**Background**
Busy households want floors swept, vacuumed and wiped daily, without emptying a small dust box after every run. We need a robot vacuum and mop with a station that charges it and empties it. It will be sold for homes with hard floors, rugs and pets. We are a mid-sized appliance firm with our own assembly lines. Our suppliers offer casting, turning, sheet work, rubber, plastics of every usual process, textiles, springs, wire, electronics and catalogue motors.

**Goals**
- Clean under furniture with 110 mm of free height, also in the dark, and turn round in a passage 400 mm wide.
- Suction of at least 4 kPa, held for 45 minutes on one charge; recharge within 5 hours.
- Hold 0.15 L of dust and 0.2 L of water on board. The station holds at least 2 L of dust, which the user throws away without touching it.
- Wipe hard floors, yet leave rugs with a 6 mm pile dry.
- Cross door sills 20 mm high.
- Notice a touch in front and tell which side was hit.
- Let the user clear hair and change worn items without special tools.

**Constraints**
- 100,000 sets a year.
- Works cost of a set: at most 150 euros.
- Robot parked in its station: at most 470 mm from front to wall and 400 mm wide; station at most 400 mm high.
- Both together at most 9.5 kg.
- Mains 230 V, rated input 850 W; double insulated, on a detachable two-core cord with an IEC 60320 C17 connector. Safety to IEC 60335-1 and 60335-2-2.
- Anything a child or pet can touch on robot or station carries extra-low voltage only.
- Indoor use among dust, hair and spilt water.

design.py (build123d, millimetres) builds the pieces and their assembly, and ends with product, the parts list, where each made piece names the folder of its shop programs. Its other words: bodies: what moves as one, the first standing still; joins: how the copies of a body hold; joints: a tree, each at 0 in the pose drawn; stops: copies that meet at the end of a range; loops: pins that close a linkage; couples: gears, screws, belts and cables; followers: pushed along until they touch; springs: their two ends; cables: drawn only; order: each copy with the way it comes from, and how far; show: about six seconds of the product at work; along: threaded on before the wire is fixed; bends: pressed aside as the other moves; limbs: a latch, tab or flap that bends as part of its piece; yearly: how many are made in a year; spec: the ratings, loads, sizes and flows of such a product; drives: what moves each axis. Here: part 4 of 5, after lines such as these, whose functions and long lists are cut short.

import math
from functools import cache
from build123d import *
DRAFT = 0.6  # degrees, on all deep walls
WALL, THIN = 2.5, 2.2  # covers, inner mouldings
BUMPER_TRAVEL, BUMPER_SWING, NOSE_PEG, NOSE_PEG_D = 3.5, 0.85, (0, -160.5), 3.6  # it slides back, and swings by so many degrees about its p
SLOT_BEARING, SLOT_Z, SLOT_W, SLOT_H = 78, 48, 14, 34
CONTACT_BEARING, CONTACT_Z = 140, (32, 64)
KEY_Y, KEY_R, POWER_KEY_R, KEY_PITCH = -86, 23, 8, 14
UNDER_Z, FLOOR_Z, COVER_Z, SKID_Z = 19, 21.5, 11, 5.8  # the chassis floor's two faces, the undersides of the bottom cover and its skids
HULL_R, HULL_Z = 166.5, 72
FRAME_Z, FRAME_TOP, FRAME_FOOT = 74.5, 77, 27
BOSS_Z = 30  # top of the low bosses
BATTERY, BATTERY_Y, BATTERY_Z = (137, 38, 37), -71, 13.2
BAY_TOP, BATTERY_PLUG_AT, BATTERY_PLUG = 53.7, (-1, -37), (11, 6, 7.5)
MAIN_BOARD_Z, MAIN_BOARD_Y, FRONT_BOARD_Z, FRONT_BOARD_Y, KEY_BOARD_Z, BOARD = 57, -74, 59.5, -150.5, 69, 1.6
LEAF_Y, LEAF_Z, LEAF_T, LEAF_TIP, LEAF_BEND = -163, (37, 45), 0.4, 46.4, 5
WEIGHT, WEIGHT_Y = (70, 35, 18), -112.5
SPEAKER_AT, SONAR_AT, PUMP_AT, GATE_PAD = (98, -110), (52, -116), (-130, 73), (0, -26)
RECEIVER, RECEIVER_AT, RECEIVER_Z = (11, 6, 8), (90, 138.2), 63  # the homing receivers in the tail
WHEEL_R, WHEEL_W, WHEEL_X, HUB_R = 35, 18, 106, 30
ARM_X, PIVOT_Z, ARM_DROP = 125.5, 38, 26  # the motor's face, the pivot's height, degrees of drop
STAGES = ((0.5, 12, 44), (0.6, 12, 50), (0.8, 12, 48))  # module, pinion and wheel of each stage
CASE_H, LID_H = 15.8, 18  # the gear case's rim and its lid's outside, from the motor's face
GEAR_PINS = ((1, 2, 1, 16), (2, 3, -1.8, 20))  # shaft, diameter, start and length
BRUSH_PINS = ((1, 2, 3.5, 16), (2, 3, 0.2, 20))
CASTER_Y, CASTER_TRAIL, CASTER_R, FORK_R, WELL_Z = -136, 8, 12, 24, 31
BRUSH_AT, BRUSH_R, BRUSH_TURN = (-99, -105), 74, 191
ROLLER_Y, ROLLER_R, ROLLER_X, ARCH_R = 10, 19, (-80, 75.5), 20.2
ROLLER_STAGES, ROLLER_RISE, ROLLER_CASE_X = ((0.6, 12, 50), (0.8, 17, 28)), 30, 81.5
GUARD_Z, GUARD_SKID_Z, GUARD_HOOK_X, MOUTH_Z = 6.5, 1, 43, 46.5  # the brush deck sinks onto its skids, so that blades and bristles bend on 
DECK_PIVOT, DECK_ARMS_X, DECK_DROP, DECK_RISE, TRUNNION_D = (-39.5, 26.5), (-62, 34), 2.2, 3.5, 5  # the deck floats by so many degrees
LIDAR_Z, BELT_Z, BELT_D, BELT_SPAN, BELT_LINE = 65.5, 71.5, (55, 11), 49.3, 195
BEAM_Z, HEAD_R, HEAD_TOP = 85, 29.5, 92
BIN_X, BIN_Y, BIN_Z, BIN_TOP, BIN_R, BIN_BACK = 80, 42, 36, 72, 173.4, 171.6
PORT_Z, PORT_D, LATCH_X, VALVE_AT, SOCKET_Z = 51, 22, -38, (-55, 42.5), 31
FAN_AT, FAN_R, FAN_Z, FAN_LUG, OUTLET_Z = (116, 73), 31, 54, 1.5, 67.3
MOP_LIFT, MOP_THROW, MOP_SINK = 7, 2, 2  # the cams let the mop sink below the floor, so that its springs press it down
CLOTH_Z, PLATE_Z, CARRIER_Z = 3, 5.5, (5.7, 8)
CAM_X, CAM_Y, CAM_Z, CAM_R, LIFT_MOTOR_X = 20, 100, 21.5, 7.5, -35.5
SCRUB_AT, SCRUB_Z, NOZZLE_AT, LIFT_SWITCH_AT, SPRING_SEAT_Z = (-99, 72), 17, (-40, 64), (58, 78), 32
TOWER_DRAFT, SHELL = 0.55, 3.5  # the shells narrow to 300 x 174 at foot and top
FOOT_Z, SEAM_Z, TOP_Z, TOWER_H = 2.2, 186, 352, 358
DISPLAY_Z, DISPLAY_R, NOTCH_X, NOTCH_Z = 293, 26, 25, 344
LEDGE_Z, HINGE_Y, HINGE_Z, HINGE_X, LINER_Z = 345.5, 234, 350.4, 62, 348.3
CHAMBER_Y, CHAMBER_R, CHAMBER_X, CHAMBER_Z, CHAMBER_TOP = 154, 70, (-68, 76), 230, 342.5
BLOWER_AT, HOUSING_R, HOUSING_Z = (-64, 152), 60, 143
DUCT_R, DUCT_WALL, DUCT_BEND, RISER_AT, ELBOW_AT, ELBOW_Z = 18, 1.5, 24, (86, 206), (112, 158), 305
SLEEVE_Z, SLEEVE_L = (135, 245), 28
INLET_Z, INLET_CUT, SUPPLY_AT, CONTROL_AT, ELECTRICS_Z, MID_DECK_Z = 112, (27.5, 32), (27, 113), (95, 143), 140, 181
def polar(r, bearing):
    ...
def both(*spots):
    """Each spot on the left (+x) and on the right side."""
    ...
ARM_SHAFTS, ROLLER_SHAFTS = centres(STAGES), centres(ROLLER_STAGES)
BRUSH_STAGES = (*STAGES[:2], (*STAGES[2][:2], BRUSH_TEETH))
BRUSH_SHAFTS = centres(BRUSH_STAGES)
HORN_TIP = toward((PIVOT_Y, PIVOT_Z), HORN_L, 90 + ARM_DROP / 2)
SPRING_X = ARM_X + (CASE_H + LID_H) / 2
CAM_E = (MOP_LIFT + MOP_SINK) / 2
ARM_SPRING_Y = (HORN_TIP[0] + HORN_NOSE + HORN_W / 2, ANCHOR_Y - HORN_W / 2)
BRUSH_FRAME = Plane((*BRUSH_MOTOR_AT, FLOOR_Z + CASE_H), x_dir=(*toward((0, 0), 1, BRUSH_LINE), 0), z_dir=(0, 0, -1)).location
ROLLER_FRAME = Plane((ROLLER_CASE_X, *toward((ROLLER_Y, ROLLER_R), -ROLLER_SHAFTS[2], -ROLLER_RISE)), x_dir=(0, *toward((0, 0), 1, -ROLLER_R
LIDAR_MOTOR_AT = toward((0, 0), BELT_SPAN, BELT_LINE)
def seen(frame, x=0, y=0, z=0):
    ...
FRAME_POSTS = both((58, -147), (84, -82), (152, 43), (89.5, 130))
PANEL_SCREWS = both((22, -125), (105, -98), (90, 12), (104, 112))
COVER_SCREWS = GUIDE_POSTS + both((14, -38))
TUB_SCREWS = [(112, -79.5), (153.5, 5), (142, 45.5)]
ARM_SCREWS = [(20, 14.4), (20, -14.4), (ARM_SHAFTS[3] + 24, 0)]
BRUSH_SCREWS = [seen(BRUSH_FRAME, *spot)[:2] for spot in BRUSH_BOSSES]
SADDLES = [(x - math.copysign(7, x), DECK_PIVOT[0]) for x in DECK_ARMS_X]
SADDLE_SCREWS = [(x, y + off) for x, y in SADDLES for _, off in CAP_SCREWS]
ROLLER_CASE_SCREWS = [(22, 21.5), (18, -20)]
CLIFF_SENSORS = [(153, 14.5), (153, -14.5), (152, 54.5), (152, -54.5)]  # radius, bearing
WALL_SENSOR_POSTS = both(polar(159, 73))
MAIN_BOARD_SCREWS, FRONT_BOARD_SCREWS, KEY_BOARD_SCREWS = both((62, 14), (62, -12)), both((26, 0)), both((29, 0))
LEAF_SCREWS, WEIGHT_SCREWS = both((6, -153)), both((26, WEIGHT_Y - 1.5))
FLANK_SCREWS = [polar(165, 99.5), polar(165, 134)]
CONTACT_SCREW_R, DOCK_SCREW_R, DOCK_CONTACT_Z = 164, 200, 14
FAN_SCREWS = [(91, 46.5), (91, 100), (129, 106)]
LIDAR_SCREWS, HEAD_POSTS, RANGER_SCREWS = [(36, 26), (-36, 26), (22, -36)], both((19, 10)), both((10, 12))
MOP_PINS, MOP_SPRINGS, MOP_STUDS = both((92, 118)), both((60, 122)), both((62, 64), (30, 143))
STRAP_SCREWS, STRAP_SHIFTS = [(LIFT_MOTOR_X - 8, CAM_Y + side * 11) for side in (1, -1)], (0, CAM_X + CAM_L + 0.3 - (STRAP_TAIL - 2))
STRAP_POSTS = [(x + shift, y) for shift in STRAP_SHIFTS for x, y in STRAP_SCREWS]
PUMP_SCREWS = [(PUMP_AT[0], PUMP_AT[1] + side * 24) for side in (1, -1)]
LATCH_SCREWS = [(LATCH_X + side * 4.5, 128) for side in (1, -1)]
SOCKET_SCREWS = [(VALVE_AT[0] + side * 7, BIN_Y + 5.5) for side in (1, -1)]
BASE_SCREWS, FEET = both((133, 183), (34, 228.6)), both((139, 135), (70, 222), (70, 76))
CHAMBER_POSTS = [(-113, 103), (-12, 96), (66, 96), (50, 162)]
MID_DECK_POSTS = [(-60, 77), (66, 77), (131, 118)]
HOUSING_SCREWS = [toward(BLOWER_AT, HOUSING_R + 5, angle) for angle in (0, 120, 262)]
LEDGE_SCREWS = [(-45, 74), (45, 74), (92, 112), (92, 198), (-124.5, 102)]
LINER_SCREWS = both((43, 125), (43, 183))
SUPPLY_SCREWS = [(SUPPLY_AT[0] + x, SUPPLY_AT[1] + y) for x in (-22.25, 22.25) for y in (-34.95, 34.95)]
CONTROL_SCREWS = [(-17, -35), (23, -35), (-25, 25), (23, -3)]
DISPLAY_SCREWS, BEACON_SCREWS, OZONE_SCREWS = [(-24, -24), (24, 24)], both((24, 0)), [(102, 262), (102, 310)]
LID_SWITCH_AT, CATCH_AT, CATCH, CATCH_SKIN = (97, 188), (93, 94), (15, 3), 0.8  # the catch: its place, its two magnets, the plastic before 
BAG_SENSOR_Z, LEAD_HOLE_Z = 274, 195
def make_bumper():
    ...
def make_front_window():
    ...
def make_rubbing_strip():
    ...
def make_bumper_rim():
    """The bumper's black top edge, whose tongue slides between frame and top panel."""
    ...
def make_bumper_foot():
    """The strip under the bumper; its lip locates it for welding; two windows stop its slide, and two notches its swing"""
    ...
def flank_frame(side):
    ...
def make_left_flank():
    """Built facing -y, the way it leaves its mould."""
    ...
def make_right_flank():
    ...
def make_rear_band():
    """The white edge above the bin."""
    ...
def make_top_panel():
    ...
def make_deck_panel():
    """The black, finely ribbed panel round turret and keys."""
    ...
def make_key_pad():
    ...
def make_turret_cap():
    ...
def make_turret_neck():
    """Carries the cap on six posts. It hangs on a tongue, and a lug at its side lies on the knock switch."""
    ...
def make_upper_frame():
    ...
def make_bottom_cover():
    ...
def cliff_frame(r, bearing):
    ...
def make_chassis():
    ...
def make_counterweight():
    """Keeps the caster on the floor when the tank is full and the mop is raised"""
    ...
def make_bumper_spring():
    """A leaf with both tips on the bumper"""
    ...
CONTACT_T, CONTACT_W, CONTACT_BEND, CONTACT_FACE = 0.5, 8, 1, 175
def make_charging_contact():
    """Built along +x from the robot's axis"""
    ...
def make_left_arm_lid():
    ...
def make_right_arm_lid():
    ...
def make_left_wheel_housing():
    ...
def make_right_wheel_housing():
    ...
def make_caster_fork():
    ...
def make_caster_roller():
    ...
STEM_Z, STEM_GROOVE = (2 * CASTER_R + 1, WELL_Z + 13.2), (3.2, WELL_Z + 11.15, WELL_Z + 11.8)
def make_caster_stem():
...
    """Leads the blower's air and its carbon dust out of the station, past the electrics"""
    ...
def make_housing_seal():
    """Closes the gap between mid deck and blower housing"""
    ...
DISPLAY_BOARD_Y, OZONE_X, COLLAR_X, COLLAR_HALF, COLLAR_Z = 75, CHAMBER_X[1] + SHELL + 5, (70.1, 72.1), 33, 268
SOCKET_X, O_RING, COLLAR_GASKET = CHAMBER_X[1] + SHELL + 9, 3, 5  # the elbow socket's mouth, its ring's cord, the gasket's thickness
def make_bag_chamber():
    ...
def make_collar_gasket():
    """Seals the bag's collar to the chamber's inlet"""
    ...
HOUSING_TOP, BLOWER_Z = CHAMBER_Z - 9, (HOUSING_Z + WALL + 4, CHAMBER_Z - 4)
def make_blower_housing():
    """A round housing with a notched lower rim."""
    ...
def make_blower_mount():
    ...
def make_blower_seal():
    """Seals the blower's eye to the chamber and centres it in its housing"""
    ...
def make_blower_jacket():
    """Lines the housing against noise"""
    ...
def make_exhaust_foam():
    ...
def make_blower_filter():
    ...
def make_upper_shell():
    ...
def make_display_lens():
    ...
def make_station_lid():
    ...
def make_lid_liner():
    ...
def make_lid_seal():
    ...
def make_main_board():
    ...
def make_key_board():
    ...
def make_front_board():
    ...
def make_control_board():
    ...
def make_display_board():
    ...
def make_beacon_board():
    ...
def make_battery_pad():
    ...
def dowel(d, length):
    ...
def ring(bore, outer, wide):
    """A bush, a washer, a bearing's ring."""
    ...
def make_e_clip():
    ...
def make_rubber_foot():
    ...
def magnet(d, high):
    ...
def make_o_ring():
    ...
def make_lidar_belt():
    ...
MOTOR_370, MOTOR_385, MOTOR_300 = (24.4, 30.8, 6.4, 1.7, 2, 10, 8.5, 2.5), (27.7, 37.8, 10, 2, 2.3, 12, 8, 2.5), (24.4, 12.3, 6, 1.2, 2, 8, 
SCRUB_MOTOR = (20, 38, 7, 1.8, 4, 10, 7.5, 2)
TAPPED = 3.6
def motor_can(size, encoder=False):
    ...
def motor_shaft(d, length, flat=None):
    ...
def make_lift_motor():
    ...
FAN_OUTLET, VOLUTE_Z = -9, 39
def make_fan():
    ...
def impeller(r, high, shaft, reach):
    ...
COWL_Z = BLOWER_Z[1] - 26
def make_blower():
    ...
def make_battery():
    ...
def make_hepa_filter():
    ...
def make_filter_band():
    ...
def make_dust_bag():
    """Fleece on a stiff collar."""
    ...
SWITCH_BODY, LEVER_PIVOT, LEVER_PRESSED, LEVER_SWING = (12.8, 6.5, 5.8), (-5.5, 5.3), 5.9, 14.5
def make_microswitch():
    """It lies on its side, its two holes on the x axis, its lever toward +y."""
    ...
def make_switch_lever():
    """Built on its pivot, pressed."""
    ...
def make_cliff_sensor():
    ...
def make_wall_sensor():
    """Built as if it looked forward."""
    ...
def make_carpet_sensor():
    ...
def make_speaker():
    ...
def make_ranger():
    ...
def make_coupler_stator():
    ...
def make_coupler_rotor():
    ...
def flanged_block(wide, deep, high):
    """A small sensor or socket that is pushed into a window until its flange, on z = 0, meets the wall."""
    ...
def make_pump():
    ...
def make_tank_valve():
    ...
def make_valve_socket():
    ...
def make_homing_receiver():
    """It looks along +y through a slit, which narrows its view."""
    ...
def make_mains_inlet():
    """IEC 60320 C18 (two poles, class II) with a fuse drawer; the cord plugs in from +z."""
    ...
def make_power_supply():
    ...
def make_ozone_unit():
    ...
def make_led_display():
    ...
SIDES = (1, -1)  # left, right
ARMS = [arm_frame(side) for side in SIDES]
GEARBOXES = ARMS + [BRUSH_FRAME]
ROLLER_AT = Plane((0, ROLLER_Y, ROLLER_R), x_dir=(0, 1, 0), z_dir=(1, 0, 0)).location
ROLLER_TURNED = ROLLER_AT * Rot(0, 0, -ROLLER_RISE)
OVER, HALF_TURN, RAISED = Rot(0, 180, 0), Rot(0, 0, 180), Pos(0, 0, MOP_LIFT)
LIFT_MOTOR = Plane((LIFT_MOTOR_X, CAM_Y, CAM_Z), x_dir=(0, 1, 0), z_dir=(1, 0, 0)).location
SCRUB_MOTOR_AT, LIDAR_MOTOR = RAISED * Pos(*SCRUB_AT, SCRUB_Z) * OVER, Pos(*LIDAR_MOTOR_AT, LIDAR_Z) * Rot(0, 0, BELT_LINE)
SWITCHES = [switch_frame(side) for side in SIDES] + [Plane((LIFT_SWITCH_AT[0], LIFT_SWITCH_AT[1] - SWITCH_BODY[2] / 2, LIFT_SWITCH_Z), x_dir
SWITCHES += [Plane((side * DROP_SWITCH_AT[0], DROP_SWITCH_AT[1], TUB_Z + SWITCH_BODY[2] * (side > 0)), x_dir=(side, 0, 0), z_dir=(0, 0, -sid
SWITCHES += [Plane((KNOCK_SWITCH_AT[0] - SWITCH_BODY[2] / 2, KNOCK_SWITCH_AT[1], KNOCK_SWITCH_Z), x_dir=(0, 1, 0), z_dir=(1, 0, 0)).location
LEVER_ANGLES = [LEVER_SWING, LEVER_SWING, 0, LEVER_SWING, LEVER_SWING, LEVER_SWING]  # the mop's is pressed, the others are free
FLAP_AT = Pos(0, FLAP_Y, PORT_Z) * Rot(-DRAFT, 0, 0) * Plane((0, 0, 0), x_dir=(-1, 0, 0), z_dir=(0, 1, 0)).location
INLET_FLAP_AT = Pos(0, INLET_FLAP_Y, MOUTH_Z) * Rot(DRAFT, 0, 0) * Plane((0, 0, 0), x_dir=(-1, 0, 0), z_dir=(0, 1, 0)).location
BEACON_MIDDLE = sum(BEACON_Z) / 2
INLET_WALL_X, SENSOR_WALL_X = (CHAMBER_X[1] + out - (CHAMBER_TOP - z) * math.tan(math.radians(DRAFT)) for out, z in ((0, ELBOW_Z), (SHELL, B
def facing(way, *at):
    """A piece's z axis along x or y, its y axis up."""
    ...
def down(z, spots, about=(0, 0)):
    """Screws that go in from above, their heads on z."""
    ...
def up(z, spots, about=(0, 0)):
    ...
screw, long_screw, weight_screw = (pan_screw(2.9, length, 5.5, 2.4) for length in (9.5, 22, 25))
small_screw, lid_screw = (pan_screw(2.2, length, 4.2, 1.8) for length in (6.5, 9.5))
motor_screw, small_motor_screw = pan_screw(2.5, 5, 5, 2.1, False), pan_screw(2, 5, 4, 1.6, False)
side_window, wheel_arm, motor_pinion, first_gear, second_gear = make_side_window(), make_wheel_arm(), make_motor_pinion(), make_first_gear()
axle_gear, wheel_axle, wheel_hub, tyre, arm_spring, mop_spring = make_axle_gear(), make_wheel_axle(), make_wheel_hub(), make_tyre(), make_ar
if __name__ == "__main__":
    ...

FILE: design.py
    charging_contact, dock_contact, lift_cam, motor_strap, duct_sleeve = make_charging_contact(), make_dock_contact(), make_lift_cam(), make_motor_strap(), make_duct_sleeve()
    bristle_tuft, bristle_row, microswitch, cliff_sensor, wall_sensor = make_bristle_tuft(), make_bristle_row(), make_microswitch(), make_cliff_sensor(), make_wall_sensor()
    wheel_motor, shaft_370, switch_lever = motor_can(MOTOR_370, True), motor_shaft(*MOTOR_370[4:6]), make_switch_lever()
    axle_bush, tip_bush, washer, rubber_foot = ring(6.04, 10, 6), ring(4.04, 8, 4), ring(3.2, 7, 0.5), make_rubber_foot()
    first_pin, second_pin, guide_pin, hinge_pin = *(dowel(d, long) for _, d, _, long in GEAR_PINS), dowel(5, 36), dowel(3, 20)
    pivot_cap, hook_tape, homing_receiver = make_pivot_cap(), make_hook_tape(), make_homing_receiver()

    assembly = Compound(children=[
        Location() * make_station_base(),  # Station base-1
        Location() * make_lower_shell(),  # Lower shell-1
        Location() * make_upper_shell(),  # Upper shell-1
        Location() * make_station_lid(),  # Station lid-1
        Location() * make_lid_liner(),  # Lid liner-1
        Pos(0, 0, LINER_Z - 4) * make_lid_seal(),  # Lid seal-1
        Location() * make_display_lens(),  # Display lens-1
        Location() * make_beacon_window(),  # Beacon window-1
        facing((0, -1), 0, BEACON_BOARD_Y, BEACON_MIDDLE) * make_beacon_baffle(),  # Beacon baffle-1
        *[Rot(0, 0, side * CONTACT_BEARING - 90) * dock_contact for side in SIDES],  # Dock contact
        facing((0, 1), 0, 0, PORT_Z) * make_port_seal(),  # Port seal-1
        Location() * make_lower_duct(),  # Lower duct-1
        Pos(*RISER_AT) * Rot(0, 0, BEND_LINE) * make_s_bend(),  # S-bend duct-1
        Location() * make_elbow(),  # Elbow duct-1
        *[Pos(*spot, z) * duct_sleeve for spot, z in zip((RISER_AT, ELBOW_AT), SLEEVE_Z)],  # Duct sleeve
        Location() * make_mid_deck(),  # Mid deck-1
        Location() * make_exhaust_duct(),  # Exhaust duct-1
        Pos(*BLOWER_AT, MID_DECK_Z + WALL) * make_housing_seal(),  # Housing seal-1
        Location() * make_bag_chamber(),  # Bag chamber-1
        facing((1, 0), SOCKET_X - O_RING, ELBOW_AT[1], ELBOW_Z) * make_o_ring(),  # Elbow ring-1
        Pos(INLET_WALL_X, ELBOW_AT[1], ELBOW_Z) * Rot(0, DRAFT - 90, 0) * make_collar_gasket(),  # Collar gasket-1
        Location() * make_dust_bag(),  # Dust bag-1
        Location() * make_blower_housing(),  # Blower housing-1
        Pos(*BLOWER_AT) * make_blower_mount(),  # Blower mount-1
        Pos(*BLOWER_AT) * make_blower_jacket(),  # Blower jacket-1
        Pos(*BLOWER_AT) * make_blower_seal(),  # Blower seal-1
        Pos(*BLOWER_AT, HOUSING_Z + WALL) * make_exhaust_foam(),  # Exhaust foam-1
        Pos(*BLOWER_AT, CHAMBER_Z + SHELL) * make_blower_filter(),  # Blower filter-1
        Pos(*BLOWER_AT) * make_blower(),  # Blower motor-1
        Pos(*BLOWER_AT, COWL_Z + 12) * impeller(48, 11, 8, 32),  # Blower rotor-1
        facing((0, 1), 0, INLET_Y, INLET_Z) * make_mains_inlet(),  # Mains inlet-1
        Pos(*SUPPLY_AT, ELECTRICS_Z) * make_power_supply(),  # Power supply-1
        Pos(*CONTROL_AT, ELECTRICS_Z) * make_control_board(),  # Control board-1
        facing((0, -1), 0, DISPLAY_BOARD_Y, DISPLAY_Z) * make_display_board(),  # Display board-1
        facing((0, -1), 0, DISPLAY_BOARD_Y - BOARD, DISPLAY_Z) * make_led_display(),  # LED display-1
        facing((0, -1), 0, BEACON_BOARD_Y + BOARD, BEACON_MIDDLE) * make_beacon_board(),  # Beacon board-1
        Location() * make_ozone_unit(),  # Ozone unit-1
        Pos(*LID_SWITCH_AT, CHAMBER_TOP - SHELL) * flanged_block(20, 6, 6),  # Lid switch-1
        Pos(SENSOR_WALL_X, ELBOW_AT[1], BAG_SENSOR_Z) * Rot(0, DRAFT - 90, 0) * flanged_block(4, 6, SHELL),  # Bag sensor-1
        Pos(*LID_SWITCH_AT, TOWER_H - SHELL - 3.2) * magnet(6, 3),  # Lid magnet-1
        *[Pos(*CATCH_AT, z) * magnet(*CATCH) for z in (LEDGE_Z - CATCH_SKIN - CATCH[1], LEDGE_Z + CATCH_SKIN)],  # Catch magnet
        *[facing((side, 0), side * (HINGE_X - 10), HINGE_Y, HINGE_Z) * hinge_pin for side in SIDES],  # Hinge pin
        *[place * rubber_foot for place in down(FOOT_Z, FEET)],  # Rubber foot
        *[place * screw for place in up(LUG_Z - WALL, BASE_SCREWS)],  # Base screw
        *[place * screw for place in up(HOUSING_TOP - SHELL, CHAMBER_POSTS)],  # Chamber screw
        *[place * screw for place in up(HOUSING_TOP - WALL, HOUSING_SCREWS)],  # Blower screw
        *[place * screw for place in down(MID_DECK_Z + WALL, MID_DECK_POSTS)],  # Mid deck screw
        *[place * screw for place in down(LEDGE_Z, LEDGE_SCREWS)],  # Shell screw
        *[place * screw for place in down(ELECTRICS_Z + BOARD, SUPPLY_SCREWS) + down(ELECTRICS_Z + BOARD, CONTROL_SCREWS, CONTROL_AT)],  # Electrics screw
        *[place * small_screw for place in up(LINER_Z + WALL - 2, LINER_SCREWS)],  # Liner screw
        *[place * small_screw for place in down(DOCK_CONTACT_Z + DOCK_T / 2, both(polar(DOCK_SCREW_R, CONTACT_BEARING)))],  # Dock contact screw
        *[facing((0, -1), x, DISPLAY_BOARD_Y - BOARD, DISPLAY_Z + z) * small_screw for x, z in DISPLAY_SCREWS],  # Display screw
        *[facing((0, 1), x, BEACON_BOARD_Y + BOARD, BEACON_MIDDLE + z) * lid_screw for x, z in BEACON_SCREWS],  # Beacon screw
        *[facing((1, 0), OZONE_X + 2, y, z) * small_screw for y, z in OZONE_SCREWS],  # Ozone screw

        Location() * make_chassis(),  # Chassis-1
        Location() * make_bottom_cover(),  # Bottom cover-1
        Location() * make_upper_frame(),  # Upper frame-1
        Location() * make_top_panel(),  # Top panel-1
        Location() * make_deck_panel(),  # Deck panel-1
        Pos(0, KEY_Y) * make_key_pad(),  # Key pad-1
        Location() * make_turret_cap(),  # Turret cap-1
        Location() * make_turret_neck(),  # Turret neck-1
        flank_frame(1) * make_left_flank(),  # Left flank-1
        flank_frame(-1) * make_right_flank(),  # Right flank-1
        Location() * make_rear_band(),  # Rear band-1
        Location() * make_bumper(),  # Bumper-1
        Location() * make_bumper_rim(),  # Bumper rim-1
        Location() * make_bumper_foot(),  # Bumper foot-1
        Location() * make_rubbing_strip(),  # Rubbing strip-1
        Location() * make_front_window(),  # Front window-1
        *[Rot(0, 0, side * SLOT_BEARING) * side_window for side in SIDES],  # Side window
        Location() * make_counterweight(),  # Counterweight-1
        *[place * weight_screw for place in down(WELL_Z + THIN + WEIGHT[2], WEIGHT_SCREWS)],  # Weight screw
        Location() * make_bumper_spring(),  # Bumper spring-1
        *[Rot(0, 0, side * CONTACT_BEARING - 90) * charging_contact for side in SIDES],  # Charging contact

        *[arm * wheel_arm for arm in ARMS],  # Wheel arm
        ARMS[0] * make_left_arm_lid(),  # Left arm lid-1
        ARMS[1] * make_right_arm_lid(),  # Right arm lid-1
        *[arm * wheel_motor for arm in ARMS],  # Wheel motor
        *[arm * shaft_370 for arm in ARMS],  # Wheel motor shaft
        *[box * motor_pinion for box in GEARBOXES],  # Motor pinion
        *[box * Pos(ARM_SHAFTS[1], 0) * first_gear for box in GEARBOXES],  # First gear
        *[box * Pos(ARM_SHAFTS[2], 0) * second_gear for box in GEARBOXES],  # Second gear
        *[box * Pos(ARM_SHAFTS[1], 0, sizes[0][2]) * first_pin for box, sizes in zip(GEARBOXES, (GEAR_PINS, GEAR_PINS, BRUSH_PINS))],  # First gear pin
        *[box * Pos(ARM_SHAFTS[2], 0, sizes[1][2]) * second_pin for box, sizes in zip(GEARBOXES, (GEAR_PINS, GEAR_PINS, BRUSH_PINS))],  # Second gear pin
        *[arm * Pos(ARM_SHAFTS[3], 0) * axle_gear for arm in ARMS],  # Axle gear
        *[arm * Pos(ARM_SHAFTS[3], 0) * wheel_axle for arm in ARMS],  # Wheel axle
        *[arm * Pos(ARM_SHAFTS[3], 0, -4) * axle_bush for arm in ARMS],  # Axle bush
        *[arm * Pos(ARM_SHAFTS[3], 0, CASE_H) * tip_bush for arm in ARMS],  # Tip bush
        *[arm * Pos(ARM_SHAFTS[3], 0) * wheel_hub for arm in ARMS],  # Wheel hub
        *[arm * Pos(ARM_SHAFTS[3], 0) * tyre for arm in ARMS],  # Tyre
        Location() * make_left_wheel_housing(),  # Left wheel housing-1
        Location() * make_right_wheel_housing(),  # Right wheel housing-1

        *[facing((0, 1), side * SPRING_X, ARM_SPRING_Y[0], HORN_TIP[1]) * arm_spring for side in SIDES],  # Arm spring
        *[box * Pos(0, way * MOTOR_370[6], THIN) * motor_screw for box in GEARBOXES for way in SIDES],  # Motor screw
        *[arm * place * lid_screw for arm in ARMS for place in down(LID_H, ARM_SCREWS)],  # Arm screw

        Pos(0, CASTER_Y) * make_caster_fork(),  # Caster fork-1
        Pos(0, CASTER_Y) * make_caster_stem(),  # Caster stem-1
        Pos(0, CASTER_Y) * make_caster_socket(),  # Caster socket-1
        Pos(0, CASTER_Y, STEM_GROOVE[1]) * make_e_clip(),  # Caster clip-1
        facing((1, 0), 0, CASTER_Y - CASTER_TRAIL, CASTER_R) * make_caster_roller(),  # Caster roller-1
        facing((1, 0), -12, CASTER_Y - CASTER_TRAIL, CASTER_R) * dowel(3, 24),  # Caster pin-1

        BRUSH_FRAME * make_brush_gear_case(),  # Brush gear case-1
        BRUSH_FRAME * motor_can(MOTOR_370),  # Brush motor-1
        BRUSH_FRAME * motor_shaft(*MOTOR_370[4:6]),  # Brush motor shaft-1
        BRUSH_FRAME * Pos(BRUSH_SHAFTS[3], 0) * make_brush_spindle(),  # Brush spindle-1
        Pos(*BRUSH_AT) * Rot(0, 0, BRUSH_TURN) * make_side_brush(),  # Side brush-1
        *[Pos(*BRUSH_AT) * Rot(0, 0, BRUSH_TURN + 120 * k) * bristle_tuft for k in range(3)],  # Bristle tuft
        Pos(*BRUSH_AT, BRUSH_HUB_Z[0]) * OVER * small_screw,  # Side brush screw-1

        Location() * make_roller_housing(),  # Roller housing-1
        ROLLER_FRAME * make_roller_gear_case(),  # Roller gear case-1
        ROLLER_FRAME * make_roller_gear_lid(),  # Roller gear lid-1
        ROLLER_FRAME * motor_can(MOTOR_385),  # Roller motor-1
        ROLLER_FRAME * motor_shaft(*MOTOR_385[4:6]),  # Roller motor shaft-1
        ROLLER_FRAME * make_roller_pinion(),  # Roller pinion-1
        ROLLER_FRAME * Pos(ROLLER_SHAFTS[1], 0) * make_roller_step_gear(),  # Roller step gear-1
        ROLLER_FRAME * Pos(ROLLER_SHAFTS[1], 0) * dowel(3, STEP_PIN_L),  # Step gear pin-1
        ROLLER_FRAME * Pos(ROLLER_SHAFTS[2], 0) * make_roller_socket_gear(),  # Roller socket gear-1
        *[ROLLER_FRAME * Pos(0, way * MOTOR_385[6], 2) * motor_screw for way in SIDES],  # Roller motor screw
        *[ROLLER_FRAME * place * long_screw for place in down(ROLLER_LID_H, ROLLER_CASE_SCREWS)],  # Roller gearbox screw
        ROLLER_TURNED * make_roller_core(),  # Roller core-1
        ROLLER_TURNED * make_roller_blades(),  # Roller blades-1
        *[ROLLER_TURNED * Rot(0, 0, 45 + 180 * k) * bristle_row for k in range(2)],  # Bristle row
        ROLLER_TURNED * make_drive_plug(),  # Drive plug-1
        ROLLER_TURNED * make_idle_plug(),  # Idle plug-1
        ROLLER_AT * Pos(0, 0, IDLER_Z - 4) * dowel(3, 12),  # Idle pin-1
        ROLLER_AT * Pos(0, 0, IDLER_Z - 4) * ring(3, 5.2, 4),  # Idle bearing inner ring-1
        ROLLER_AT * Pos(0, 0, IDLER_Z - 4) * ring(5.3, 10, 4),  # Idle bearing outer ring-1
        ROLLER_AT * make_idle_cap(),  # Idle cap-1
        Location() * make_roller_guard(),  # Roller guard-1
        Location() * make_squeegee(),  # Squeegee-1
        facing((0, 1), 0, MOUTH_Y, MOUTH_Z) * make_suction_boot(),  # Suction boot-1
        *[place * pivot_cap for place in down(SADDLE_Z, SADDLES)],  # Pivot cap
        *[place * small_screw for place in down(SADDLE_Z + 2, SADDLE_SCREWS)],  # Pivot screw

        Location() * make_lidar_base(),  # Lidar base-1
        Location() * make_lidar_head(),  # Lidar head-1
        Location() * make_lidar_hood(),  # Lidar hood-1
        Location() * make_ranger(),  # Laser ranger-1
        Pos(0, 0, RING_Z) * ring(17, 19.9, 5),  # Lidar bearing inner ring-1
        Pos(0, 0, RING_Z) * ring(20, 26, 5),  # Lidar bearing outer ring-1
        Location() * make_coupler_stator(),  # Coupler stator-1
        Location() * make_coupler_rotor(),  # Coupler rotor-1
        Pos(0, -INDEX_R, LIDAR_Z) * flanged_block(6, 4, THIN),  # Index sensor-1
        LIDAR_MOTOR * motor_can(MOTOR_300),  # Lidar motor-1
        LIDAR_MOTOR * motor_shaft(*MOTOR_300[4:6]),  # Lidar motor shaft-1
        Pos(*LIDAR_MOTOR_AT) * make_lidar_pulley(),  # Lidar pulley-1
        Pos(0, 0, BELT_Z) * make_lidar_belt(),  # Lidar belt-1
        *[place * small_motor_screw for place in down(LIDAR_TOP, LIDAR_MOTOR_SCREWS)],  # Lidar motor screw
        *[place * small_screw for place in down(BEAM_Z - 6 + BOARD, RANGER_SCREWS)],  # Ranger screw
        *[place * small_screw for place in down(HEAD_TOP, HEAD_POSTS)],  # Hood screw
        *[place * screw for place in up(LIDAR_Z, LIDAR_SCREWS)],  # Lidar screw

        Location() * make_bin(),  # Bin-1
        Location() * make_bin_lid(),  # Bin lid-1
        Location() * make_filter_grid(),  # Filter grid-1
        Location() * make_hepa_filter(),  # HEPA filter-1
        Location() * make_filter_band(),  # Filter band-1
        Location() * make_filter_cover(),  # Filter cover-1
        Pos(0, 0, COVER_SEAL_Z[0]) * make_cover_seal(),  # Cover seal-1
        Pos(*FILLER_AT) * make_filler_plug(),  # Filler plug-1
        FLAP_AT * make_port_flap(),  # Port flap-1
        INLET_FLAP_AT * make_inlet_flap(),  # Inlet flap-1
        Location() * make_bin_latch(),  # Bin latch-1
        Location() * make_tank_valve(),  # Tank valve-1
        *[place * small_screw for place in up(LATCH_Z[0], LATCH_SCREWS)],  # Latch screw
        Location() * make_valve_socket(),  # Valve socket-1
        Location() * make_pump(),  # Water pump-1
        Location() * make_fan(),  # Fan-1
        Pos(*FAN_AT, VOLUTE_Z + 3) * impeller(25, 9, 4, 11),  # Fan impeller-1
        Pos(*FAN_AT, FAN_Z) * make_fan_seal(),  # Fan seal-1
        Location() * make_fan_hood(),  # Fan hood-1
        facing((-1, 0), HOOD_X, FAN_AT[1], OUTLET_Z) * make_outlet_gasket(),  # Outlet gasket-1

        RAISED * make_mop_carrier(),  # Mop carrier-1
        RAISED * make_mop_plate(),  # Mop plate-1
        RAISED * make_mop_cloth(),  # Mop cloth-1
        *[RAISED * place * hook_tape for place in down(CLOTH_Z, TAPES_AT)],  # Hook tape
        *[RAISED * place * guide_pin for place in down(CARRIER_Z[0], MOP_PINS)],  # Mop guide pin
        *[RAISED * place * mop_spring for place in down(CARRIER_Z[1], MOP_SPRINGS)],  # Mop spring
        SCRUB_MOTOR_AT * motor_can(SCRUB_MOTOR),  # Scrub motor-1
        SCRUB_MOTOR_AT * motor_shaft(*SCRUB_MOTOR[4:6], 3.5),  # Scrub motor shaft-1
        RAISED * Pos(*SCRUB_AT) * make_scrub_eccentric(),  # Scrub eccentric-1
        *[RAISED * place * small_motor_screw for place in up(SCRUB_Z - 2, SCRUB_SCREWS)],  # Scrub motor screw
        *[RAISED * place * washer for place in down(STUD_Z, MOP_STUDS)],  # Mop washer
        *[RAISED * place * small_screw for place in down(STUD_Z + 0.5, MOP_STUDS)],  # Mop screw
        LIFT_MOTOR * make_lift_motor(),  # Lift motor-1
        LIFT_MOTOR * HALF_TURN * motor_shaft(3, 10, 2.5),  # Lift motor shaft-1
        *[facing((side, 0), side * CAM_X, CAM_Y, CAM_Z) * HALF_TURN * lift_cam for side in SIDES],  # Lift cam
        facing((1, 0), 0, CAM_Y, CAM_Z) * HALF_TURN * make_lift_shaft(),  # Lift shaft-1
        *[Pos(shift, 0) * motor_strap for shift in STRAP_SHIFTS],  # Motor strap

        Pos(0, BATTERY_Y, BATTERY_Z) * make_battery(),  # Battery-1
        Pos(0, BATTERY_Y - 2, BATTERY_Z + BATTERY[2]) * make_battery_pad(),  # Battery pad-1
        Pos(*BATTERY_PLUG_AT, FLOOR_Z) * OVER * flanged_block(*BATTERY_PLUG),  # Battery connector-1
        Pos(0, MAIN_BOARD_Y, MAIN_BOARD_Z) * make_main_board(),  # Main board-1
        facing((0, -1), 0, FRONT_BOARD_Y, FRONT_BOARD_Z) * make_front_board(),  # Front board-1
        Pos(0, KEY_Y, KEY_BOARD_Z) * make_key_board(),  # Key board-1
        *[cliff_frame(*spot) * cliff_sensor for spot in CLIFF_SENSORS],  # Cliff sensor
        *[Rot(0, 0, side * SLOT_BEARING) * wall_sensor for side in SIDES],  # Wall sensor
        *[place * homing_receiver for place in down(RECEIVER_Z, both(RECEIVER_AT))],  # Homing receiver
        Pos(*SONAR_AT) * make_carpet_sensor(),  # Carpet sensor-1
        Pos(*SPEAKER_AT, FLOOR_Z) * make_speaker(),  # Speaker-1
        *[place * microswitch for place in SWITCHES],  # Microswitch
        *[place * Pos(*LEVER_PIVOT) * Rot(0, 0, angle) * switch_lever for place, angle in zip(SWITCHES, LEVER_ANGLES)],  # Switch lever
        *[place * screw for place in up(UNDER_Z, both(*TUB_SCREWS) + BRUSH_SCREWS)],  # Floor screw
        *[place * screw for place in up(FRAME_FOOT - WALL, FRAME_POSTS)],  # Frame screw
        *[place * screw for place in up(UNDER_Z - 2, COVER_SCREWS)],  # Cover screw
        *[place * screw for place in down(BOSS_Z, both(*FLANK_SCREWS))],  # Flank screw
        *[place * screw for place in down(BOSS_Z, PUMP_SCREWS) + down(FAN_Z + 2, FAN_SCREWS)],  # Fan and pump screw
        *[place * small_screw for place in up(FRAME_TOP - 8.5, PANEL_SCREWS)],  # Panel screw
        *[place * small_screw for place in up(KEY_BOARD_Z, KEY_BOARD_SCREWS, (0, KEY_Y))],  # Key board screw
        *[place * small_screw for place in down(MAIN_BOARD_Z + BOARD, MAIN_BOARD_SCREWS, (0, MAIN_BOARD_Y)) + [facing((0, -1), x, FRONT_BOARD_Y - BOARD, FRONT_BOARD_Z) for x, _ in FRONT_BOARD_SCREWS]],  # Board screw
        *[place * small_screw for place in down(LEAF_Z[1] + 1.6 + LEAF_T, LEAF_SCREWS) + down(CONTACT_Z[0] + CONTACT_T / 2, both(polar(CONTACT_SCREW_R, CONTACT_BEARING)))],  # Strip screw
        *[place * small_screw for place in down(CAM_Z + 7, STRAP_POSTS) + down(SLOT_Z - 2, WALL_SENSOR_POSTS) + down(SOCKET_Z + 2, SOCKET_SCREWS)],  # Fitting screw
    ])


# Lists for the shop

def copies(name, *numbers):
    """copies("Pin", 4) are the first four; copies("Pin", 3, 6) the third to the sixth."""
    first, last = (1, *numbers)[-2:]
    return [f"{name}-{k}" for k in range(first, last + 1)]


def ones(*names):
    return [f"{name}-1" for name in names]


def made(material, finish, *names, **more):
    return {name: {"folder": name.lower().replace(" ", "_").replace("-", "_"), "material": material, "finish": finish, **more} for name in names}


def standard(size, *names):
    return {name: {"bought": size} for name in names}


def unit(sold_as, material, finish, parts, **more):
    """parts: the name and the grams of each."""
    return {name: {"bought": sold_as, "material": material, "finish": finish, "grams": grams, **more} for name, grams in parts.items()}


def knurled(name, d, length):
    return unit(f"pin {d} x {length}, straight knurl at one end", "stainless steel", "steel", {name: round(0.006 * d ** 2 * length, 1)})  # the knurl bites into the moulding, and is not drawn


def motor(name, sold_as, size, grams):
    tapped = [{"male": False, "d": size[7], "pitch": {2: 0.4, 2.5: 0.45}[size[7]], "from": [0, way * size[6], 0], "to": [0, way * size[6], -TAPPED]} for way in SIDES]
    return {**unit(sold_as, "steel", "zinc steel", {name: grams}, threads=tapped), **unit(sold_as, "steel", "steel", {f"{name} shaft": round(0.006 * size[4] ** 2 * (size[5] + 6), 2)})}


WHITE, BLACK, GREY = "#f3f3f3 plastic", "#141416 plastic", "#45484c plastic"
SWITCH, HEPA = "subminiature lever microswitch 30 V 0.1 A, 0.7 N", "pleated HEPA filter 77 x 69 x 8 with foam band"
PIECES = {
    **made("PC-ABS V0", WHITE, "Lower shell", "Upper shell"),
    **made("ABS V0", BLACK, "Station base", "Station lid"),
    **made("ABS V0", GREY, "Lid liner", "Mid deck", "Bag chamber", "Exhaust duct"),
    **made("PA6-GF30 V0", GREY, "Blower housing"),
    **made("PC", BLACK, "Display lens", "Beacon window", "Front window", "Side window", "Deck panel", "Turret cap"),
    **made("PP", GREY, "Lower duct", "S-bend duct", "Elbow duct"),
    **made("rubber EPDM", "black rubber", "Duct sleeve", "Blower mount", "Blower jacket", "Blower seal", "Roller blades", "Suction boot"),
    **made("foam", "dark grey foam", "Lid seal", "Exhaust foam", "Blower filter", "Housing seal", "Outlet gasket", "Fan seal", "Cover seal", "Collar gasket", "Battery pad"),
    **made("FR4", "green", "Main board", "Key board", "Front board", "Control board", "Display board", "Beacon board"),
    **made("phosphor bronze", "nickel", "Dock contact", flexible=True),
    **made("phosphor bronze", "nickel", "Charging contact"),
    **made("ABS", WHITE, "Top panel", "Left flank", "Right flank", "Rear band", "Bumper", "Bumper foot"),
    **made("ABS", BLACK, "Chassis", "Bottom cover", "Upper frame", "Bumper rim", "Left wheel housing", "Right wheel housing", "Wheel hub", "Brush gear case", "Roller housing",
           "Lidar base", "Lidar head", "Lidar hood", "Fan hood", "Motor strap", "Turret neck", "Beacon baffle", "Pivot cap"),
    **made("ABS", GREY, "Wheel arm", "Left arm lid", "Right arm lid", "Roller core", "Drive plug", "Idle plug", "Idle cap", "Roller guard", "Mop plate", "Filter grid"),
    **made("PA6-GF30", BLACK, "Mop carrier", "Roller gear case", "Roller gear lid"),
    **made("PC", "#3a3d42 plastic", "Bin", "Bin lid", "Filter cover"),
    **made("acetal (POM)", "white plastic", "Motor pinion", "First gear", "Second gear", "Axle gear", "Brush spindle", "Roller pinion", "Roller step gear", "Roller socket gear",
           "Lidar pulley", "Scrub eccentric", "Lift cam", "Bin latch", "Caster socket"),
    **made("PA6", BLACK, "Caster fork", "Caster roller", "Side brush"),
    **made("rubber EPDM", "#f3f3f3 rubber", "Rubbing strip"),
    **made("silicone", "#26272a rubber", "Key pad", "Filler plug", "Port flap", "Inlet flap", "Port seal", "Squeegee"),
    **made("TPE", "black rubber", "Tyre"),
    **made("fabric", "grey fabric", "Mop cloth"),
    **made("cold-heading steel C10C", "blackened steel", "Wheel axle", "Caster stem"),
    **made("mild steel S235", "zinc steel", "Counterweight"),
    **made("brass C360", "brass", "Lift shaft"),
    **made("stainless spring steel 301", "stainless steel", "Bumper spring", flexible=True),
    **made("spring steel", "steel", "Arm spring", "Mop spring"),

    **motor("Wheel motor", "brushed DC motor 370, 12 V 4 W, 7500 rpm, knurled shaft, with Hall encoder", MOTOR_370, 58),
    **motor("Brush motor", "brushed DC motor 370, 12 V 4 W, 7500 rpm, knurled shaft", MOTOR_370, 51),
    **motor("Roller motor", "brushed DC motor RS-385, 12 V 10 W, 9500 rpm, knurled shaft", MOTOR_385, 75),
    **motor("Lidar motor", "small brushed DC motor RF-300, 5 V 0.3 W, 2200 rpm, knurled shaft", MOTOR_300, 22),
    **motor("Scrub motor", "spur gear motor 20 mm, 12 V 2.5 W, 320 rpm", SCRUB_MOTOR, 44),
    **unit("N20 gear motor 12 V 0.6 W, 30 rpm, closed gearbox", "steel", "zinc steel", {"Lift motor": 9.5, "Lift motor shaft": 0.7}),
    **unit("brushless fan motor 14.4 V 45 W, 5000 Pa, with volute and driver", "PBT-GF30", "black plastic", {"Fan": 160, "Fan impeller": 18}),
    **unit("vacuum cleaner motor 230 V 850 W, 30000 rpm, double insulated, with thermal cut-out", "steel", "zinc steel", {"Blower motor": 1170, "Blower rotor": 100}),
    **unit("lithium-ion pack 14.4 V 5.2 Ah, eight 18650 cells, with protection and thermistor", "PVC", "blue plastic", {"Battery": 400}),
    **unit("wire-to-wire connector 10 A, 3 poles, panel socket with its plug", "PA6", "white plastic", {"Battery connector": 1.5}),
    **unit("switching power supply module 230 V to 24 V 1.9 A, 45 W, class II", "FR4", "green", {"Power supply": 95}),
    **unit("IEC appliance inlet C18, class II, 10 A, with fuse, snap-in, 3 mm panel", "PA6", "black plastic", {"Mains inlet": 17}),
    **unit("ozone generator module 24 V 1 W, potted", "PBT-GF30", "black plastic", {"Ozone unit": 28}),
    **unit("LED display module 5 V 0.3 W, round, 42 mm", "PC", "black plastic", {"LED display": 7}),
    **unit("reed switch 24 V 0.5 A in a push-in case", "ABS", "black plastic", {"Lid switch": 2}),
    **unit("dust bag 3 L, fleece with collar", "felt", "white felt", {"Dust bag": 32}),
    **unit(HEPA, "card", "white", {"HEPA filter": 13}),
    **unit(HEPA, "foam", "dark grey foam", {"Filter band": 0.3}),
    **unit("nylon bristle tuft, 0.18 mm filaments", "PA6", "#141416 plastic", {"Bristle tuft": 0.5}, flexible=True),
    **unit("nylon bristle strip, 0.15 mm filaments", "PA6", "dark grey plastic", {"Bristle row": 2}),
    **unit("laser triangulation ranger module 5 V 1 W, class 1", "PC", "black plastic", {"Laser ranger": 16}),
    **unit("inductive rotary coupler 5 V 2 W with optical data link", "ferrite", "dark grey", {"Coupler stator": 1.5, "Coupler rotor": 3}),
    **unit("infrared receiver module 38 kHz, 3.3 V, in a hood", "PC", "black plastic", {"Homing receiver": 1}),
    **unit("self-adhesive hook tape 16 mm, 170 long", "PA6", "black plastic", {"Hook tape": 1.2}),
    **unit("reflective opto sensor 3.3 to 5 V", "PC", "black plastic", {"Index sensor": 0.3, "Bag sensor": 0.3}),
    **unit("infrared cliff sensor module 3.3 V", "PC", "black plastic", {"Cliff sensor": 2.5}),
    **unit("infrared wall distance sensor module 3.3 V", "PC", "black plastic", {"Wall sensor": 4}),
    **unit("ultrasonic carpet sensor 300 kHz, 5 V, 16 mm", "aluminium", "black", {"Carpet sensor": 5}),
    **unit("loudspeaker 28 mm, 8 ohm 1 W", "steel", "black", {"Speaker": 6}),
    **unit("micro peristaltic pump 5 V 1 W", "PA6", "white plastic", {"Water pump": 36}),
    **unit("self-closing water valve 8 mm", "ABS", "white plastic", {"Tank valve": 1}),
    **unit("water valve socket 8 mm with seal and hose barb", "acetal (POM)", "white plastic", {"Valve socket": 2}),
    **unit(SWITCH, "PBT-GF30", "black plastic", {"Microswitch": 0.6}),
    **unit(SWITCH, "stainless steel", "steel", {"Switch lever": 0.13}),
    **unit("round drive belt 2 mm, endless, 200 long", "polyurethane", "black rubber", {"Lidar belt": 0.75}, flexible=True),
    **unit("sintered bronze bush 6 x 10 x 6", "sintered bronze", "bronze", {"Axle bush": 2}),
    **unit("sintered bronze bush 4 x 8 x 4", "sintered bronze", "bronze", {"Tip bush": 1}),
    **standard("BEARING 6803", "Lidar bearing inner ring", "Lidar bearing outer ring"),
    **standard("BEARING 623", "Idle bearing inner ring", "Idle bearing outer ring"),
    **standard("ORING 36x3", "Elbow ring"),
    **standard("MAGNET 6x3", "Lid magnet"),
    **standard("MAGNET 15x3", "Catch magnet"),
    **standard("FOOT 8x2.2", "Rubber foot"),
    **standard("DIN6799 3.2", "Caster clip"),
    **standard("ISO7089 M3", "Mop washer"),
    **standard("ISO2338 2x16", "First gear pin"),
    **standard("ISO2338 3x20", "Second gear pin"),
    **standard("ISO2338 3x16", "Step gear pin"),
    **knurled("Idle pin", 3, 12), **knurled("Hinge pin", 3, 20), **knurled("Caster pin", 3, 24), **knurled("Mop guide pin", 5, 36),
    **standard("ISO7045 M2.5x5", "Motor screw", "Roller motor screw"),  # with a locking patch
    **standard("ISO7045 M2x5", "Lidar motor screw", "Scrub motor screw"),  # with a locking patch
    **standard("TAPPING 2.9x25", "Weight screw"),
    **standard("TAPPING 2.9x22", "Roller gearbox screw"),
    **standard("TAPPING 2.9x9.5", "Base screw", "Chamber screw", "Blower screw", "Mid deck screw", "Shell screw", "Electrics screw", "Lidar screw", "Floor screw", "Frame screw", "Cover screw",
               "Flank screw", "Fan and pump screw"),
    **standard("TAPPING 2.2x9.5", "Arm screw", "Beacon screw"),
    **standard("TAPPING 2.2x6.5", "Liner screw", "Dock contact screw", "Display screw", "Pivot screw", "Ozone screw", "Side brush screw", "Ranger screw", "Hood screw", "Latch screw",
               "Panel screw", "Key board screw", "Board screw", "Strip screw", "Fitting screw", "Mop screw"),
}

HANDS, TRAINS = ("left", "right"), ("left", "right", "brush")
ARM_LIDS, WHEEL_HOUSINGS = ones("Left arm lid", "Right arm lid"), ones("Left wheel housing", "Right wheel housing")
MOTOR_CANS, MOTOR_SHAFTS = copies("Wheel motor", 2) + ["Brush motor-1"], copies("Wheel motor shaft", 2) + ["Brush motor shaft-1"]
GEAR_CASES = copies("Wheel arm", 2) + ["Brush gear case-1"]
SWITCHED = {"left bumper": "Bumper-1", "right bumper": "Bumper-1", "mop": "Mop carrier-1", "left wheel": ARM_LIDS[0], "right wheel": ARM_LIDS[1], "turret": "turret"}

BODIES = {
    "station": [],
    "lid": ones("Station lid", "Lid liner", "Lid seal", "Lid magnet") + ["Catch magnet-2"] + copies("Liner screw", 4),
    "blower rotor": ["Blower rotor-1"],
    "robot": ones("Chassis", "Bottom cover", "Upper frame", "Top panel", "Deck panel", "Key pad", "Turret cap", "Turret neck", "Left flank", "Right flank", "Rear band", "Counterweight", "Bumper spring", "Brush gear case",
                  "Brush motor", "Lidar base", "Lidar bearing outer ring", "Coupler stator", "Index sensor", "Lidar motor", "Lidar belt", "Valve socket", "Water pump", "Fan", "Fan seal", "Fan hood",
                  "Outlet gasket", "Lift motor", "Battery", "Battery pad", "Battery connector", "Main board", "Front board", "Key board", "Carpet sensor", "Speaker", "Caster socket")
    + WHEEL_HOUSINGS + ["First gear pin-3", "Second gear pin-3"] + copies("Motor screw", 5, 6)
    + [copy for name, count in {"Charging contact": 2, "Arm spring": 2, "Mop spring": 2, "Pivot cap": 2, "Pivot screw": 4, "Lidar motor screw": 2, "Lidar screw": 3, "Cliff sensor": 4,
                                "Wall sensor": 2, "Homing receiver": 2, "Microswitch": 6, "Floor screw": 9, "Frame screw": 8, "Cover screw": 6, "Flank screw": 4, "Fan and pump screw": 5, "Panel screw": 8,
                                "Motor strap": 2, "Weight screw": 2, "Key board screw": 2, "Board screw": 6, "Strip screw": 4, "Fitting screw": 8}.items() for copy in copies(name, count)],
    "bumper": ones("Bumper", "Bumper rim", "Bumper foot", "Rubbing strip", "Front window") + copies("Side window", 2),
    "caster": ones("Caster fork", "Caster stem", "Caster clip", "Caster pin"),
    "caster roller": ["Caster roller-1"],
    "side brush": ones("Brush spindle", "Side brush", "Side brush screw") + copies("Bristle tuft", 3),
    "brush deck": ones("Roller housing", "Roller gear case", "Roller gear lid", "Roller motor", "Step gear pin", "Idle bearing outer ring", "Idle cap", "Roller guard", "Squeegee", "Suction boot")
    + copies("Roller motor screw", 2) + copies("Roller gearbox screw", 2),
    "roller": ones("Roller socket gear", "Roller core", "Roller blades", "Drive plug", "Idle plug", "Idle pin", "Idle bearing inner ring") + copies("Bristle row", 2),
    "roller step gear": ["Roller step gear-1"],
    "roller rotor": ones("Roller motor shaft", "Roller pinion"),
    "lidar": ones("Lidar head", "Lidar hood", "Laser ranger", "Lidar bearing inner ring", "Coupler rotor") + copies("Ranger screw", 2) + copies("Hood screw", 2),
    "lidar rotor": ones("Lidar motor shaft", "Lidar pulley"),
    "impeller": ["Fan impeller-1"],
    "bin": ones("Bin", "Bin lid", "Filter grid", "Inlet flap", "HEPA filter", "Filter band", "Filter cover", "Cover seal", "Filler plug", "Port flap", "Bin latch", "Tank valve") + copies("Latch screw", 2),
    "cams": ones("Lift motor shaft", "Lift shaft") + copies("Lift cam", 2),
    "mop carrier": ones("Mop carrier", "Scrub motor") + copies("Mop guide pin", 2) + copies("Scrub motor screw", 2),
    "eccentric": ones("Scrub motor shaft", "Scrub eccentric"),
    "mop plate": ones("Mop plate", "Mop cloth") + copies("Hook tape", 2) + copies("Mop washer", 4) + copies("Mop screw", 4),
}
for k, hand in enumerate(HANDS, 1):
    BODIES[f"{hand} arm"] = [f"{name}-{k}" for name in ("Wheel arm", "Wheel motor", "First gear pin", "Second gear pin", "Axle bush", "Tip bush")] + [ARM_LIDS[k - 1]] \
        + copies("Motor screw", 2 * k - 1, 2 * k) + copies("Arm screw", 3 * k - 2, 3 * k)
    BODIES[f"{hand} wheel"] = [f"{name}-{k}" for name in ("Wheel axle", "Axle gear", "Wheel hub", "Tyre")]
for k, train in enumerate(TRAINS, 1):
    BODIES.update({f"{train} second gear": [f"Second gear-{k}"], f"{train} first gear": [f"First gear-{k}"], f"{train} rotor": [MOTOR_SHAFTS[k - 1], f"Motor pinion-{k}"]})


def joined(how, base, *others):
    return [[other if other[-1].isdigit() else f"{other}-1", base if base[-1].isdigit() else f"{base}-1", how] for other in others]


JOINS = [
    *joined("glue", "Station base", "Beacon window", *copies("Rubber foot", 6)), *joined("press", "Station base", "Port seal"), *joined("press", "Port seal", "Lower duct"),
    *joined("press", "Duct sleeve-1", "Lower duct", "S-bend duct"), *joined("press", "Duct sleeve-2", "S-bend duct", "Elbow duct"), *joined("snap", "Lower shell", "Mains inlet"),
    *joined("glue", "Upper shell", "Display lens", "Catch magnet-1"), *joined("press", "Upper shell", *copies("Hinge pin", 2)), *joined("solder", "Display board", "LED display"),
    *joined("rests", "Bag chamber", "Dust bag", "Blower filter"), *joined("glue", "Bag chamber", "Collar gasket", "Lid switch", "Bag sensor"), *joined("press", "Bag chamber", "Elbow ring"),
    *joined("glue", "Blower housing", "Exhaust foam"), *joined("press", "Blower housing", "Blower jacket"), *joined("weld", "Mid deck", "Exhaust duct"), *joined("glue", "Mid deck", "Housing seal"),
    *joined("press", "Lid liner", "Lid magnet"), *joined("glue", "Lid liner", "Lid seal", "Catch magnet-2"),
    *joined("glue", "Upper frame", "Deck panel"), *joined("weld", "Upper frame", "Rear band", "Turret neck"), *joined("glue", "Turret neck", "Turret cap"),
    *joined("weld", "Bumper", "Bumper rim", "Bumper foot"), *joined("glue", "Bumper", "Rubbing strip", "Front window", *copies("Side window", 2)),
    *joined("glue", "Chassis", "Carpet sensor", *copies("Cliff sensor", 4), "Microswitch-3", "Speaker", "Battery connector"), *joined("glue", "Battery", "Battery pad"),
    *joined("snap", "Chassis", "Caster socket"), *joined("press", "Caster fork", "Caster stem", "Caster pin"), *joined("glue", "Side brush", *copies("Bristle tuft", 3)),
    *joined("press", "Roller pinion", "Roller motor shaft"), *joined("press", "Roller gear case", "Step gear pin"), *joined("glue", "Roller core", "Roller blades", "Drive plug", "Idle plug"),
    *joined("glue", "Roller blades", *copies("Bristle row", 2)),
    *joined("press", "Idle pin", "Idle plug", "Idle bearing inner ring"), *joined("press", "Idle cap", "Idle bearing outer ring"),

    *joined("snap", "Roller housing", "Roller guard"), *joined("snap", "Roller guard", "Squeegee"), *joined("glue", "Roller housing", "Suction boot"), *joined("glue", "Fan hood", "Outlet gasket"),
    *joined("glue", "Lidar base", "Lidar bearing outer ring", "Index sensor", "Coupler stator", "Microswitch-6"), *joined("glue", "Lidar head", "Lidar bearing inner ring", "Coupler rotor"),
    *joined("press", "Lidar pulley", "Lidar motor shaft"),
    *joined("weld", "Bin", "Bin lid"), *joined("glue", "Bin", "Tank valve"), *joined("snap", "Bin", "Port flap", "Inlet flap"), *joined("snap", "Bin lid", "Filler plug"), *joined("rests", "Bin lid", "Filter grid"),
    *joined("glue", "Filter cover", "Cover seal"), *joined("press", "Bin lid", "Cover seal", "Filter band"),
    *joined("press", "Mop carrier", *copies("Mop guide pin", 2)), *joined("press", "Scrub eccentric", "Scrub motor shaft"),
    *joined("glue", "Mop plate", *copies("Hook tape", 2)), *joined("glue", "Mop cloth", *copies("Hook tape", 2)),  # the cloth holds on the tape's hooks, and peels off for washing
    *joined("press", "Lift shaft", *copies("Lift cam", 2)), *joined("press", "Lift cam-2", "Lift motor shaft"),
]
for k in (1, 2):
    JOINS += joined("press", f"Wheel axle-{k}", f"Axle gear-{k}", f"Wheel hub-{k}") + joined("overmould", f"Wheel hub-{k}", f"Tyre-{k}") + joined("press", f"Wheel arm-{k}", f"Axle bush-{k}") \
        + joined("press", ARM_LIDS[k - 1], f"Tip bush-{k}")
for k in (1, 2, 3):
    JOINS += joined("press", GEAR_CASES[k - 1] if k < 3 else "Chassis", f"First gear pin-{k}", f"Second gear pin-{k}") + joined("press", MOTOR_SHAFTS[k - 1], f"Motor pinion-{k}")

X, Y, Z, BACK_X, FRONT, BELOW = [1, 0, 0], [0, 1, 0], [0, 0, 1], [-1, 0, 0], [0, -1, 0], [0, 0, -1]


def hinge(name, on, at, axis, moves=None, **more):
    return {"name": name, "type": "hinge", "on": on, "moves": moves or name, "at": list(at), "axis": axis, **more}


def slide(name, on, moves, at, axis, reach, **more):
    return {"name": name, "type": "slide", "on": on, "moves": moves, "at": list(at), "axis": axis, "range": reach, **more}


def mesh_of(follows, drive, stage, *between):
    return {"follows": follows, "drive": drive, "ratio": -stage[2] / stage[1], "between": list(between)}


def drive(joint, fixed, moving, rated, peak, speed):
    return {"joint": joint, "by": [fixed, moving], "rated": rated, "peak": peak, "speed": speed}


LID_OPEN, LATCH_BEND, FLAP_OPEN, INLET_OPEN = 95, 5.5, 75, 55
MOP_DOWN = math.floor(math.degrees(math.acos(MOP_SINK / CAM_E - 1)))  # the cams' turn at which the cloth meets a level floor
JOINTS = [
    hinge("lid", "station", (0, HINGE_Y, HINGE_Z), BACK_X, range=[0, LID_OPEN], holds_by="hand"),
    hinge("blower", "station", (*BLOWER_AT, COWL_Z), Z, "blower rotor"),
    slide("travel", "station", "robot", (0, 0, WHEEL_R), FRONT, [0, 300], loose=True),  # the robot stands free, and drives and steers on its wheels
    {"name": "bumper", "type": "turn-slide", "on": "robot", "moves": "bumper", "at": [*NOSE_PEG, HULL_Z], "axis": Y, "about": Z,
     "range": {"slide": [0, BUMPER_TRAVEL], "turn": [-BUMPER_SWING, BUMPER_SWING]}, "after": {"bumper.slide": BUMPER_TRAVEL / 2}},
    slide("bin", "robot", "bin", (0, BIN_BACK, BIN_Z), Y, [0, 140], comes_out=True, after={"travel": 300, "latch": LATCH_BEND}, holds_by=["Bin latch-1", "Chassis-1"]),
    hinge("caster", "robot", (0, CASTER_Y, WELL_Z), Z),
    hinge("caster roller", "caster", (0, CASTER_Y - CASTER_TRAIL, CASTER_R), X),
    hinge("side brush", "robot", (*BRUSH_AT, FLOOR_Z), Z),
    hinge("brush deck", "robot", (0, *DECK_PIVOT), X, range=[-DECK_DROP, DECK_RISE], holds_by="load", lifted=True),  # it lies on the floor by its weight
    hinge("roller", "brush deck", (0, ROLLER_Y, ROLLER_R), X),
    hinge("roller step gear", "brush deck", seen(ROLLER_FRAME, ROLLER_SHAFTS[1], 0, 6), X),
    hinge("roller rotor", "brush deck", seen(ROLLER_FRAME), X),
    hinge("lidar", "robot", (0, 0, LIDAR_Z), Z),
    hinge("lidar rotor", "robot", (*LIDAR_MOTOR_AT, LIDAR_Z), Z),
    hinge("fan", "robot", (*FAN_AT, VOLUTE_Z), Z, "impeller"),
    hinge("mop cam", "robot", (0, CAM_Y, CAM_Z), X, "cams", range=[0, 180], lifted=True),
    slide("mop lift", "robot", "mop carrier", (0, MOP_PINS[0][1], UNDER_Z), Z, [-MOP_LIFT - MOP_SINK, 0], lifted=True),
    hinge("scrub", "mop carrier", (*SCRUB_AT, SCRUB_Z), Z, "eccentric"),
    slide("mop stroke", "mop carrier", "mop plate", (0, CAM_Y, PLATE_Z + MOP_LIFT), X, [-MOP_THROW, MOP_THROW]),
]
COUPLES = [
    mesh_of("roller step gear", "roller", ROLLER_STAGES[1], "Roller step gear-1", "Roller socket gear-1"),
    mesh_of("roller rotor", "roller step gear", ROLLER_STAGES[0], "Roller pinion-1", "Roller step gear-1"),
    {"follows": "lidar rotor", "drive": "lidar", "between": ["Lidar pulley-1", "Lidar head-1"], "belt": "Lidar belt-1"},
]
DRIVES = [
    drive("side brush", "Brush motor-1", "Brush motor shaft-1", 0.14, 0.5, 780),
    drive("roller", "Roller motor-1", "Roller motor shaft-1", 0.05, 0.12, 7200),
    drive("lidar", "Lidar motor-1", "Lidar motor shaft-1", 0.0015, 0.008, 1800),
    drive("fan", "Fan-1", "Fan impeller-1", 0.018, 0.03, 108000),
    drive("mop cam", "Lift motor-1", "Lift motor shaft-1", 0.06, 0.22, 180),
    drive("scrub", "Scrub motor-1", "Scrub motor shaft-1", 0.04, 0.15, 1920),
    drive("blower", "Blower motor-1", "Blower rotor-1", 0.17, 0.4, 180000),
]
SPRINGS = [{"copy": f"Mop spring-{k}", "from": ["mop carrier", [*spot, CARRIER_Z[1] + MOP_LIFT]], "to": ["robot", [*spot, SPRING_SEAT_Z]]} for k, spot in enumerate(MOP_SPRINGS, 1)]
for k, (hand, side, arm) in enumerate(zip(HANDS, SIDES, ARMS), 1):
    JOINTS += [hinge(f"{hand} arm", "robot", seen(arm), BACK_X, range=[0, ARM_DROP], lifted=True), hinge(f"{hand} wheel", f"{hand} arm", seen(arm, ARM_SHAFTS[3]), X)]
    DRIVES.append(drive(f"{hand} wheel", f"Wheel motor-{k}", f"Wheel motor shaft-{k}", 0.18, 0.9, 490))
    SPRINGS.append({"copy": f"Arm spring-{k}", "from": [f"{hand} arm", [side * SPRING_X, ARM_SPRING_Y[0], HORN_TIP[1]]], "to": ["robot", [side * SPRING_X, ARM_SPRING_Y[1], HORN_TIP[1]]]})
for k, (train, box, carrier, output, last, axis, stages) in enumerate(zip(TRAINS, GEARBOXES, ("left arm", "right arm", "robot"), ("left wheel", "right wheel", "side brush"),
                                                                           copies("Axle gear", 2) + ["Brush spindle-1"], (X, X, Z), (STAGES, STAGES, BRUSH_STAGES)), 1):
    JOINTS += [hinge(f"{train} {name}", carrier, seen(box, ARM_SHAFTS[shaft], 0, 8), axis) for shaft, name in ((2, "second gear"), (1, "first gear"), (0, "rotor"))]
    COUPLES += [mesh_of(f"{train} second gear", output, stages[2], f"Second gear-{k}", last), mesh_of(f"{train} first gear", f"{train} second gear", stages[1], f"First gear-{k}", f"Second gear-{k}"),
                mesh_of(f"{train} rotor", f"{train} first gear", stages[0], f"Motor pinion-{k}", f"First gear-{k}")]
FOLLOWERS = [{"joint": "mop lift", "between": ["Mop carrier-1", "Lift cam-1"], "toward": -1}]
for k, ((name, presser), place, angle) in enumerate(zip(SWITCHED.items(), SWITCHES, LEVER_ANGLES), 1):
    BODIES[f"{name} switch"] = [f"Switch lever-{k}"]
    JOINTS.append(hinge(f"{name} switch", "robot", seen(place, *LEVER_PIVOT, 3), [round(v, 6) for v in Plane(place).z_dir], range=[-angle, LEVER_SWING - angle]))
    FOLLOWERS.append({"joint": f"{name} switch", "between": [f"Switch lever-{k}", presser], "toward": 1})


# Order of assembly

def put(way, travel, *names):
    """One step for each name, or list of copies, given."""
    listed = [name if isinstance(name, list) else [name if name[-1].isdigit() or name[0] == "@" else f"{name}-1"] for name in names]
    return [{"put": these, "from": list(way), "travel": travel} for these in listed]


def start(name):
    return [{"put": [name if name[-1].isdigit() else f"{name}-1"]}]


def group(name, steps, way, travel):
    return [{"group": name, "steps": steps}, *put(way, travel, f"@{name}")]


def motor_in_case(k, outward):
    return start(GEAR_CASES[k - 1]) + put([-v for v in outward], 50, [MOTOR_CANS[k - 1], MOTOR_SHAFTS[k - 1]]) + put(outward, 40, copies("Motor screw", 2 * k - 1, 2 * k), f"Motor pinion-{k}")


def wheel_module(k):
    outward, inward, hand = [SIDES[k - 1], 0, 0], [-SIDES[k - 1], 0, 0], HANDS[k - 1]
    steps = motor_in_case(k, outward) + put(outward, 40, *[f"{name}-{k}" for name in ("First gear pin", "Second gear pin", "First gear", "Axle bush", "Axle gear", "Second gear")]) + put(inward, 50, f"Wheel axle-{k}") \
        + group(f"{hand} lid", start(ARM_LIDS[k - 1]) + put(inward, 15, f"Tip bush-{k}"), outward, 30) + put(outward, 20, copies("Arm screw", 3 * k - 2, 3 * k)) \
        + group(f"{hand} wheel", start(f"Wheel hub-{k}") + [{"put": [f"Tyre-{k}"], "in_place": "poured"}], inward, 50)  # the tyre is injected round its hub
    return group(f"{hand} wheel module", steps, Z, 90) + put(Z, 70, WHEEL_HOUSINGS[k - 1]) + put(BELOW, 30, [f"Floor screw-{n}" for n in range(k, 7, 2)]) \
        + put(Z, 70, [f"Microswitch-{k + 3}", f"Switch lever-{k + 3}"], f"Arm spring-{k}")


MOP = start("Mop carrier") + put(Z, 60, copies("Mop guide pin", 2), ones("Scrub motor", "Scrub motor shaft")) + put(BELOW, 25, copies("Scrub motor screw", 2), "Scrub eccentric", "Mop plate", copies("Hook tape", 2)) \
    + put(Z, 40, copies("Mop washer", 4), copies("Mop screw", 4), copies("Mop spring", 2))
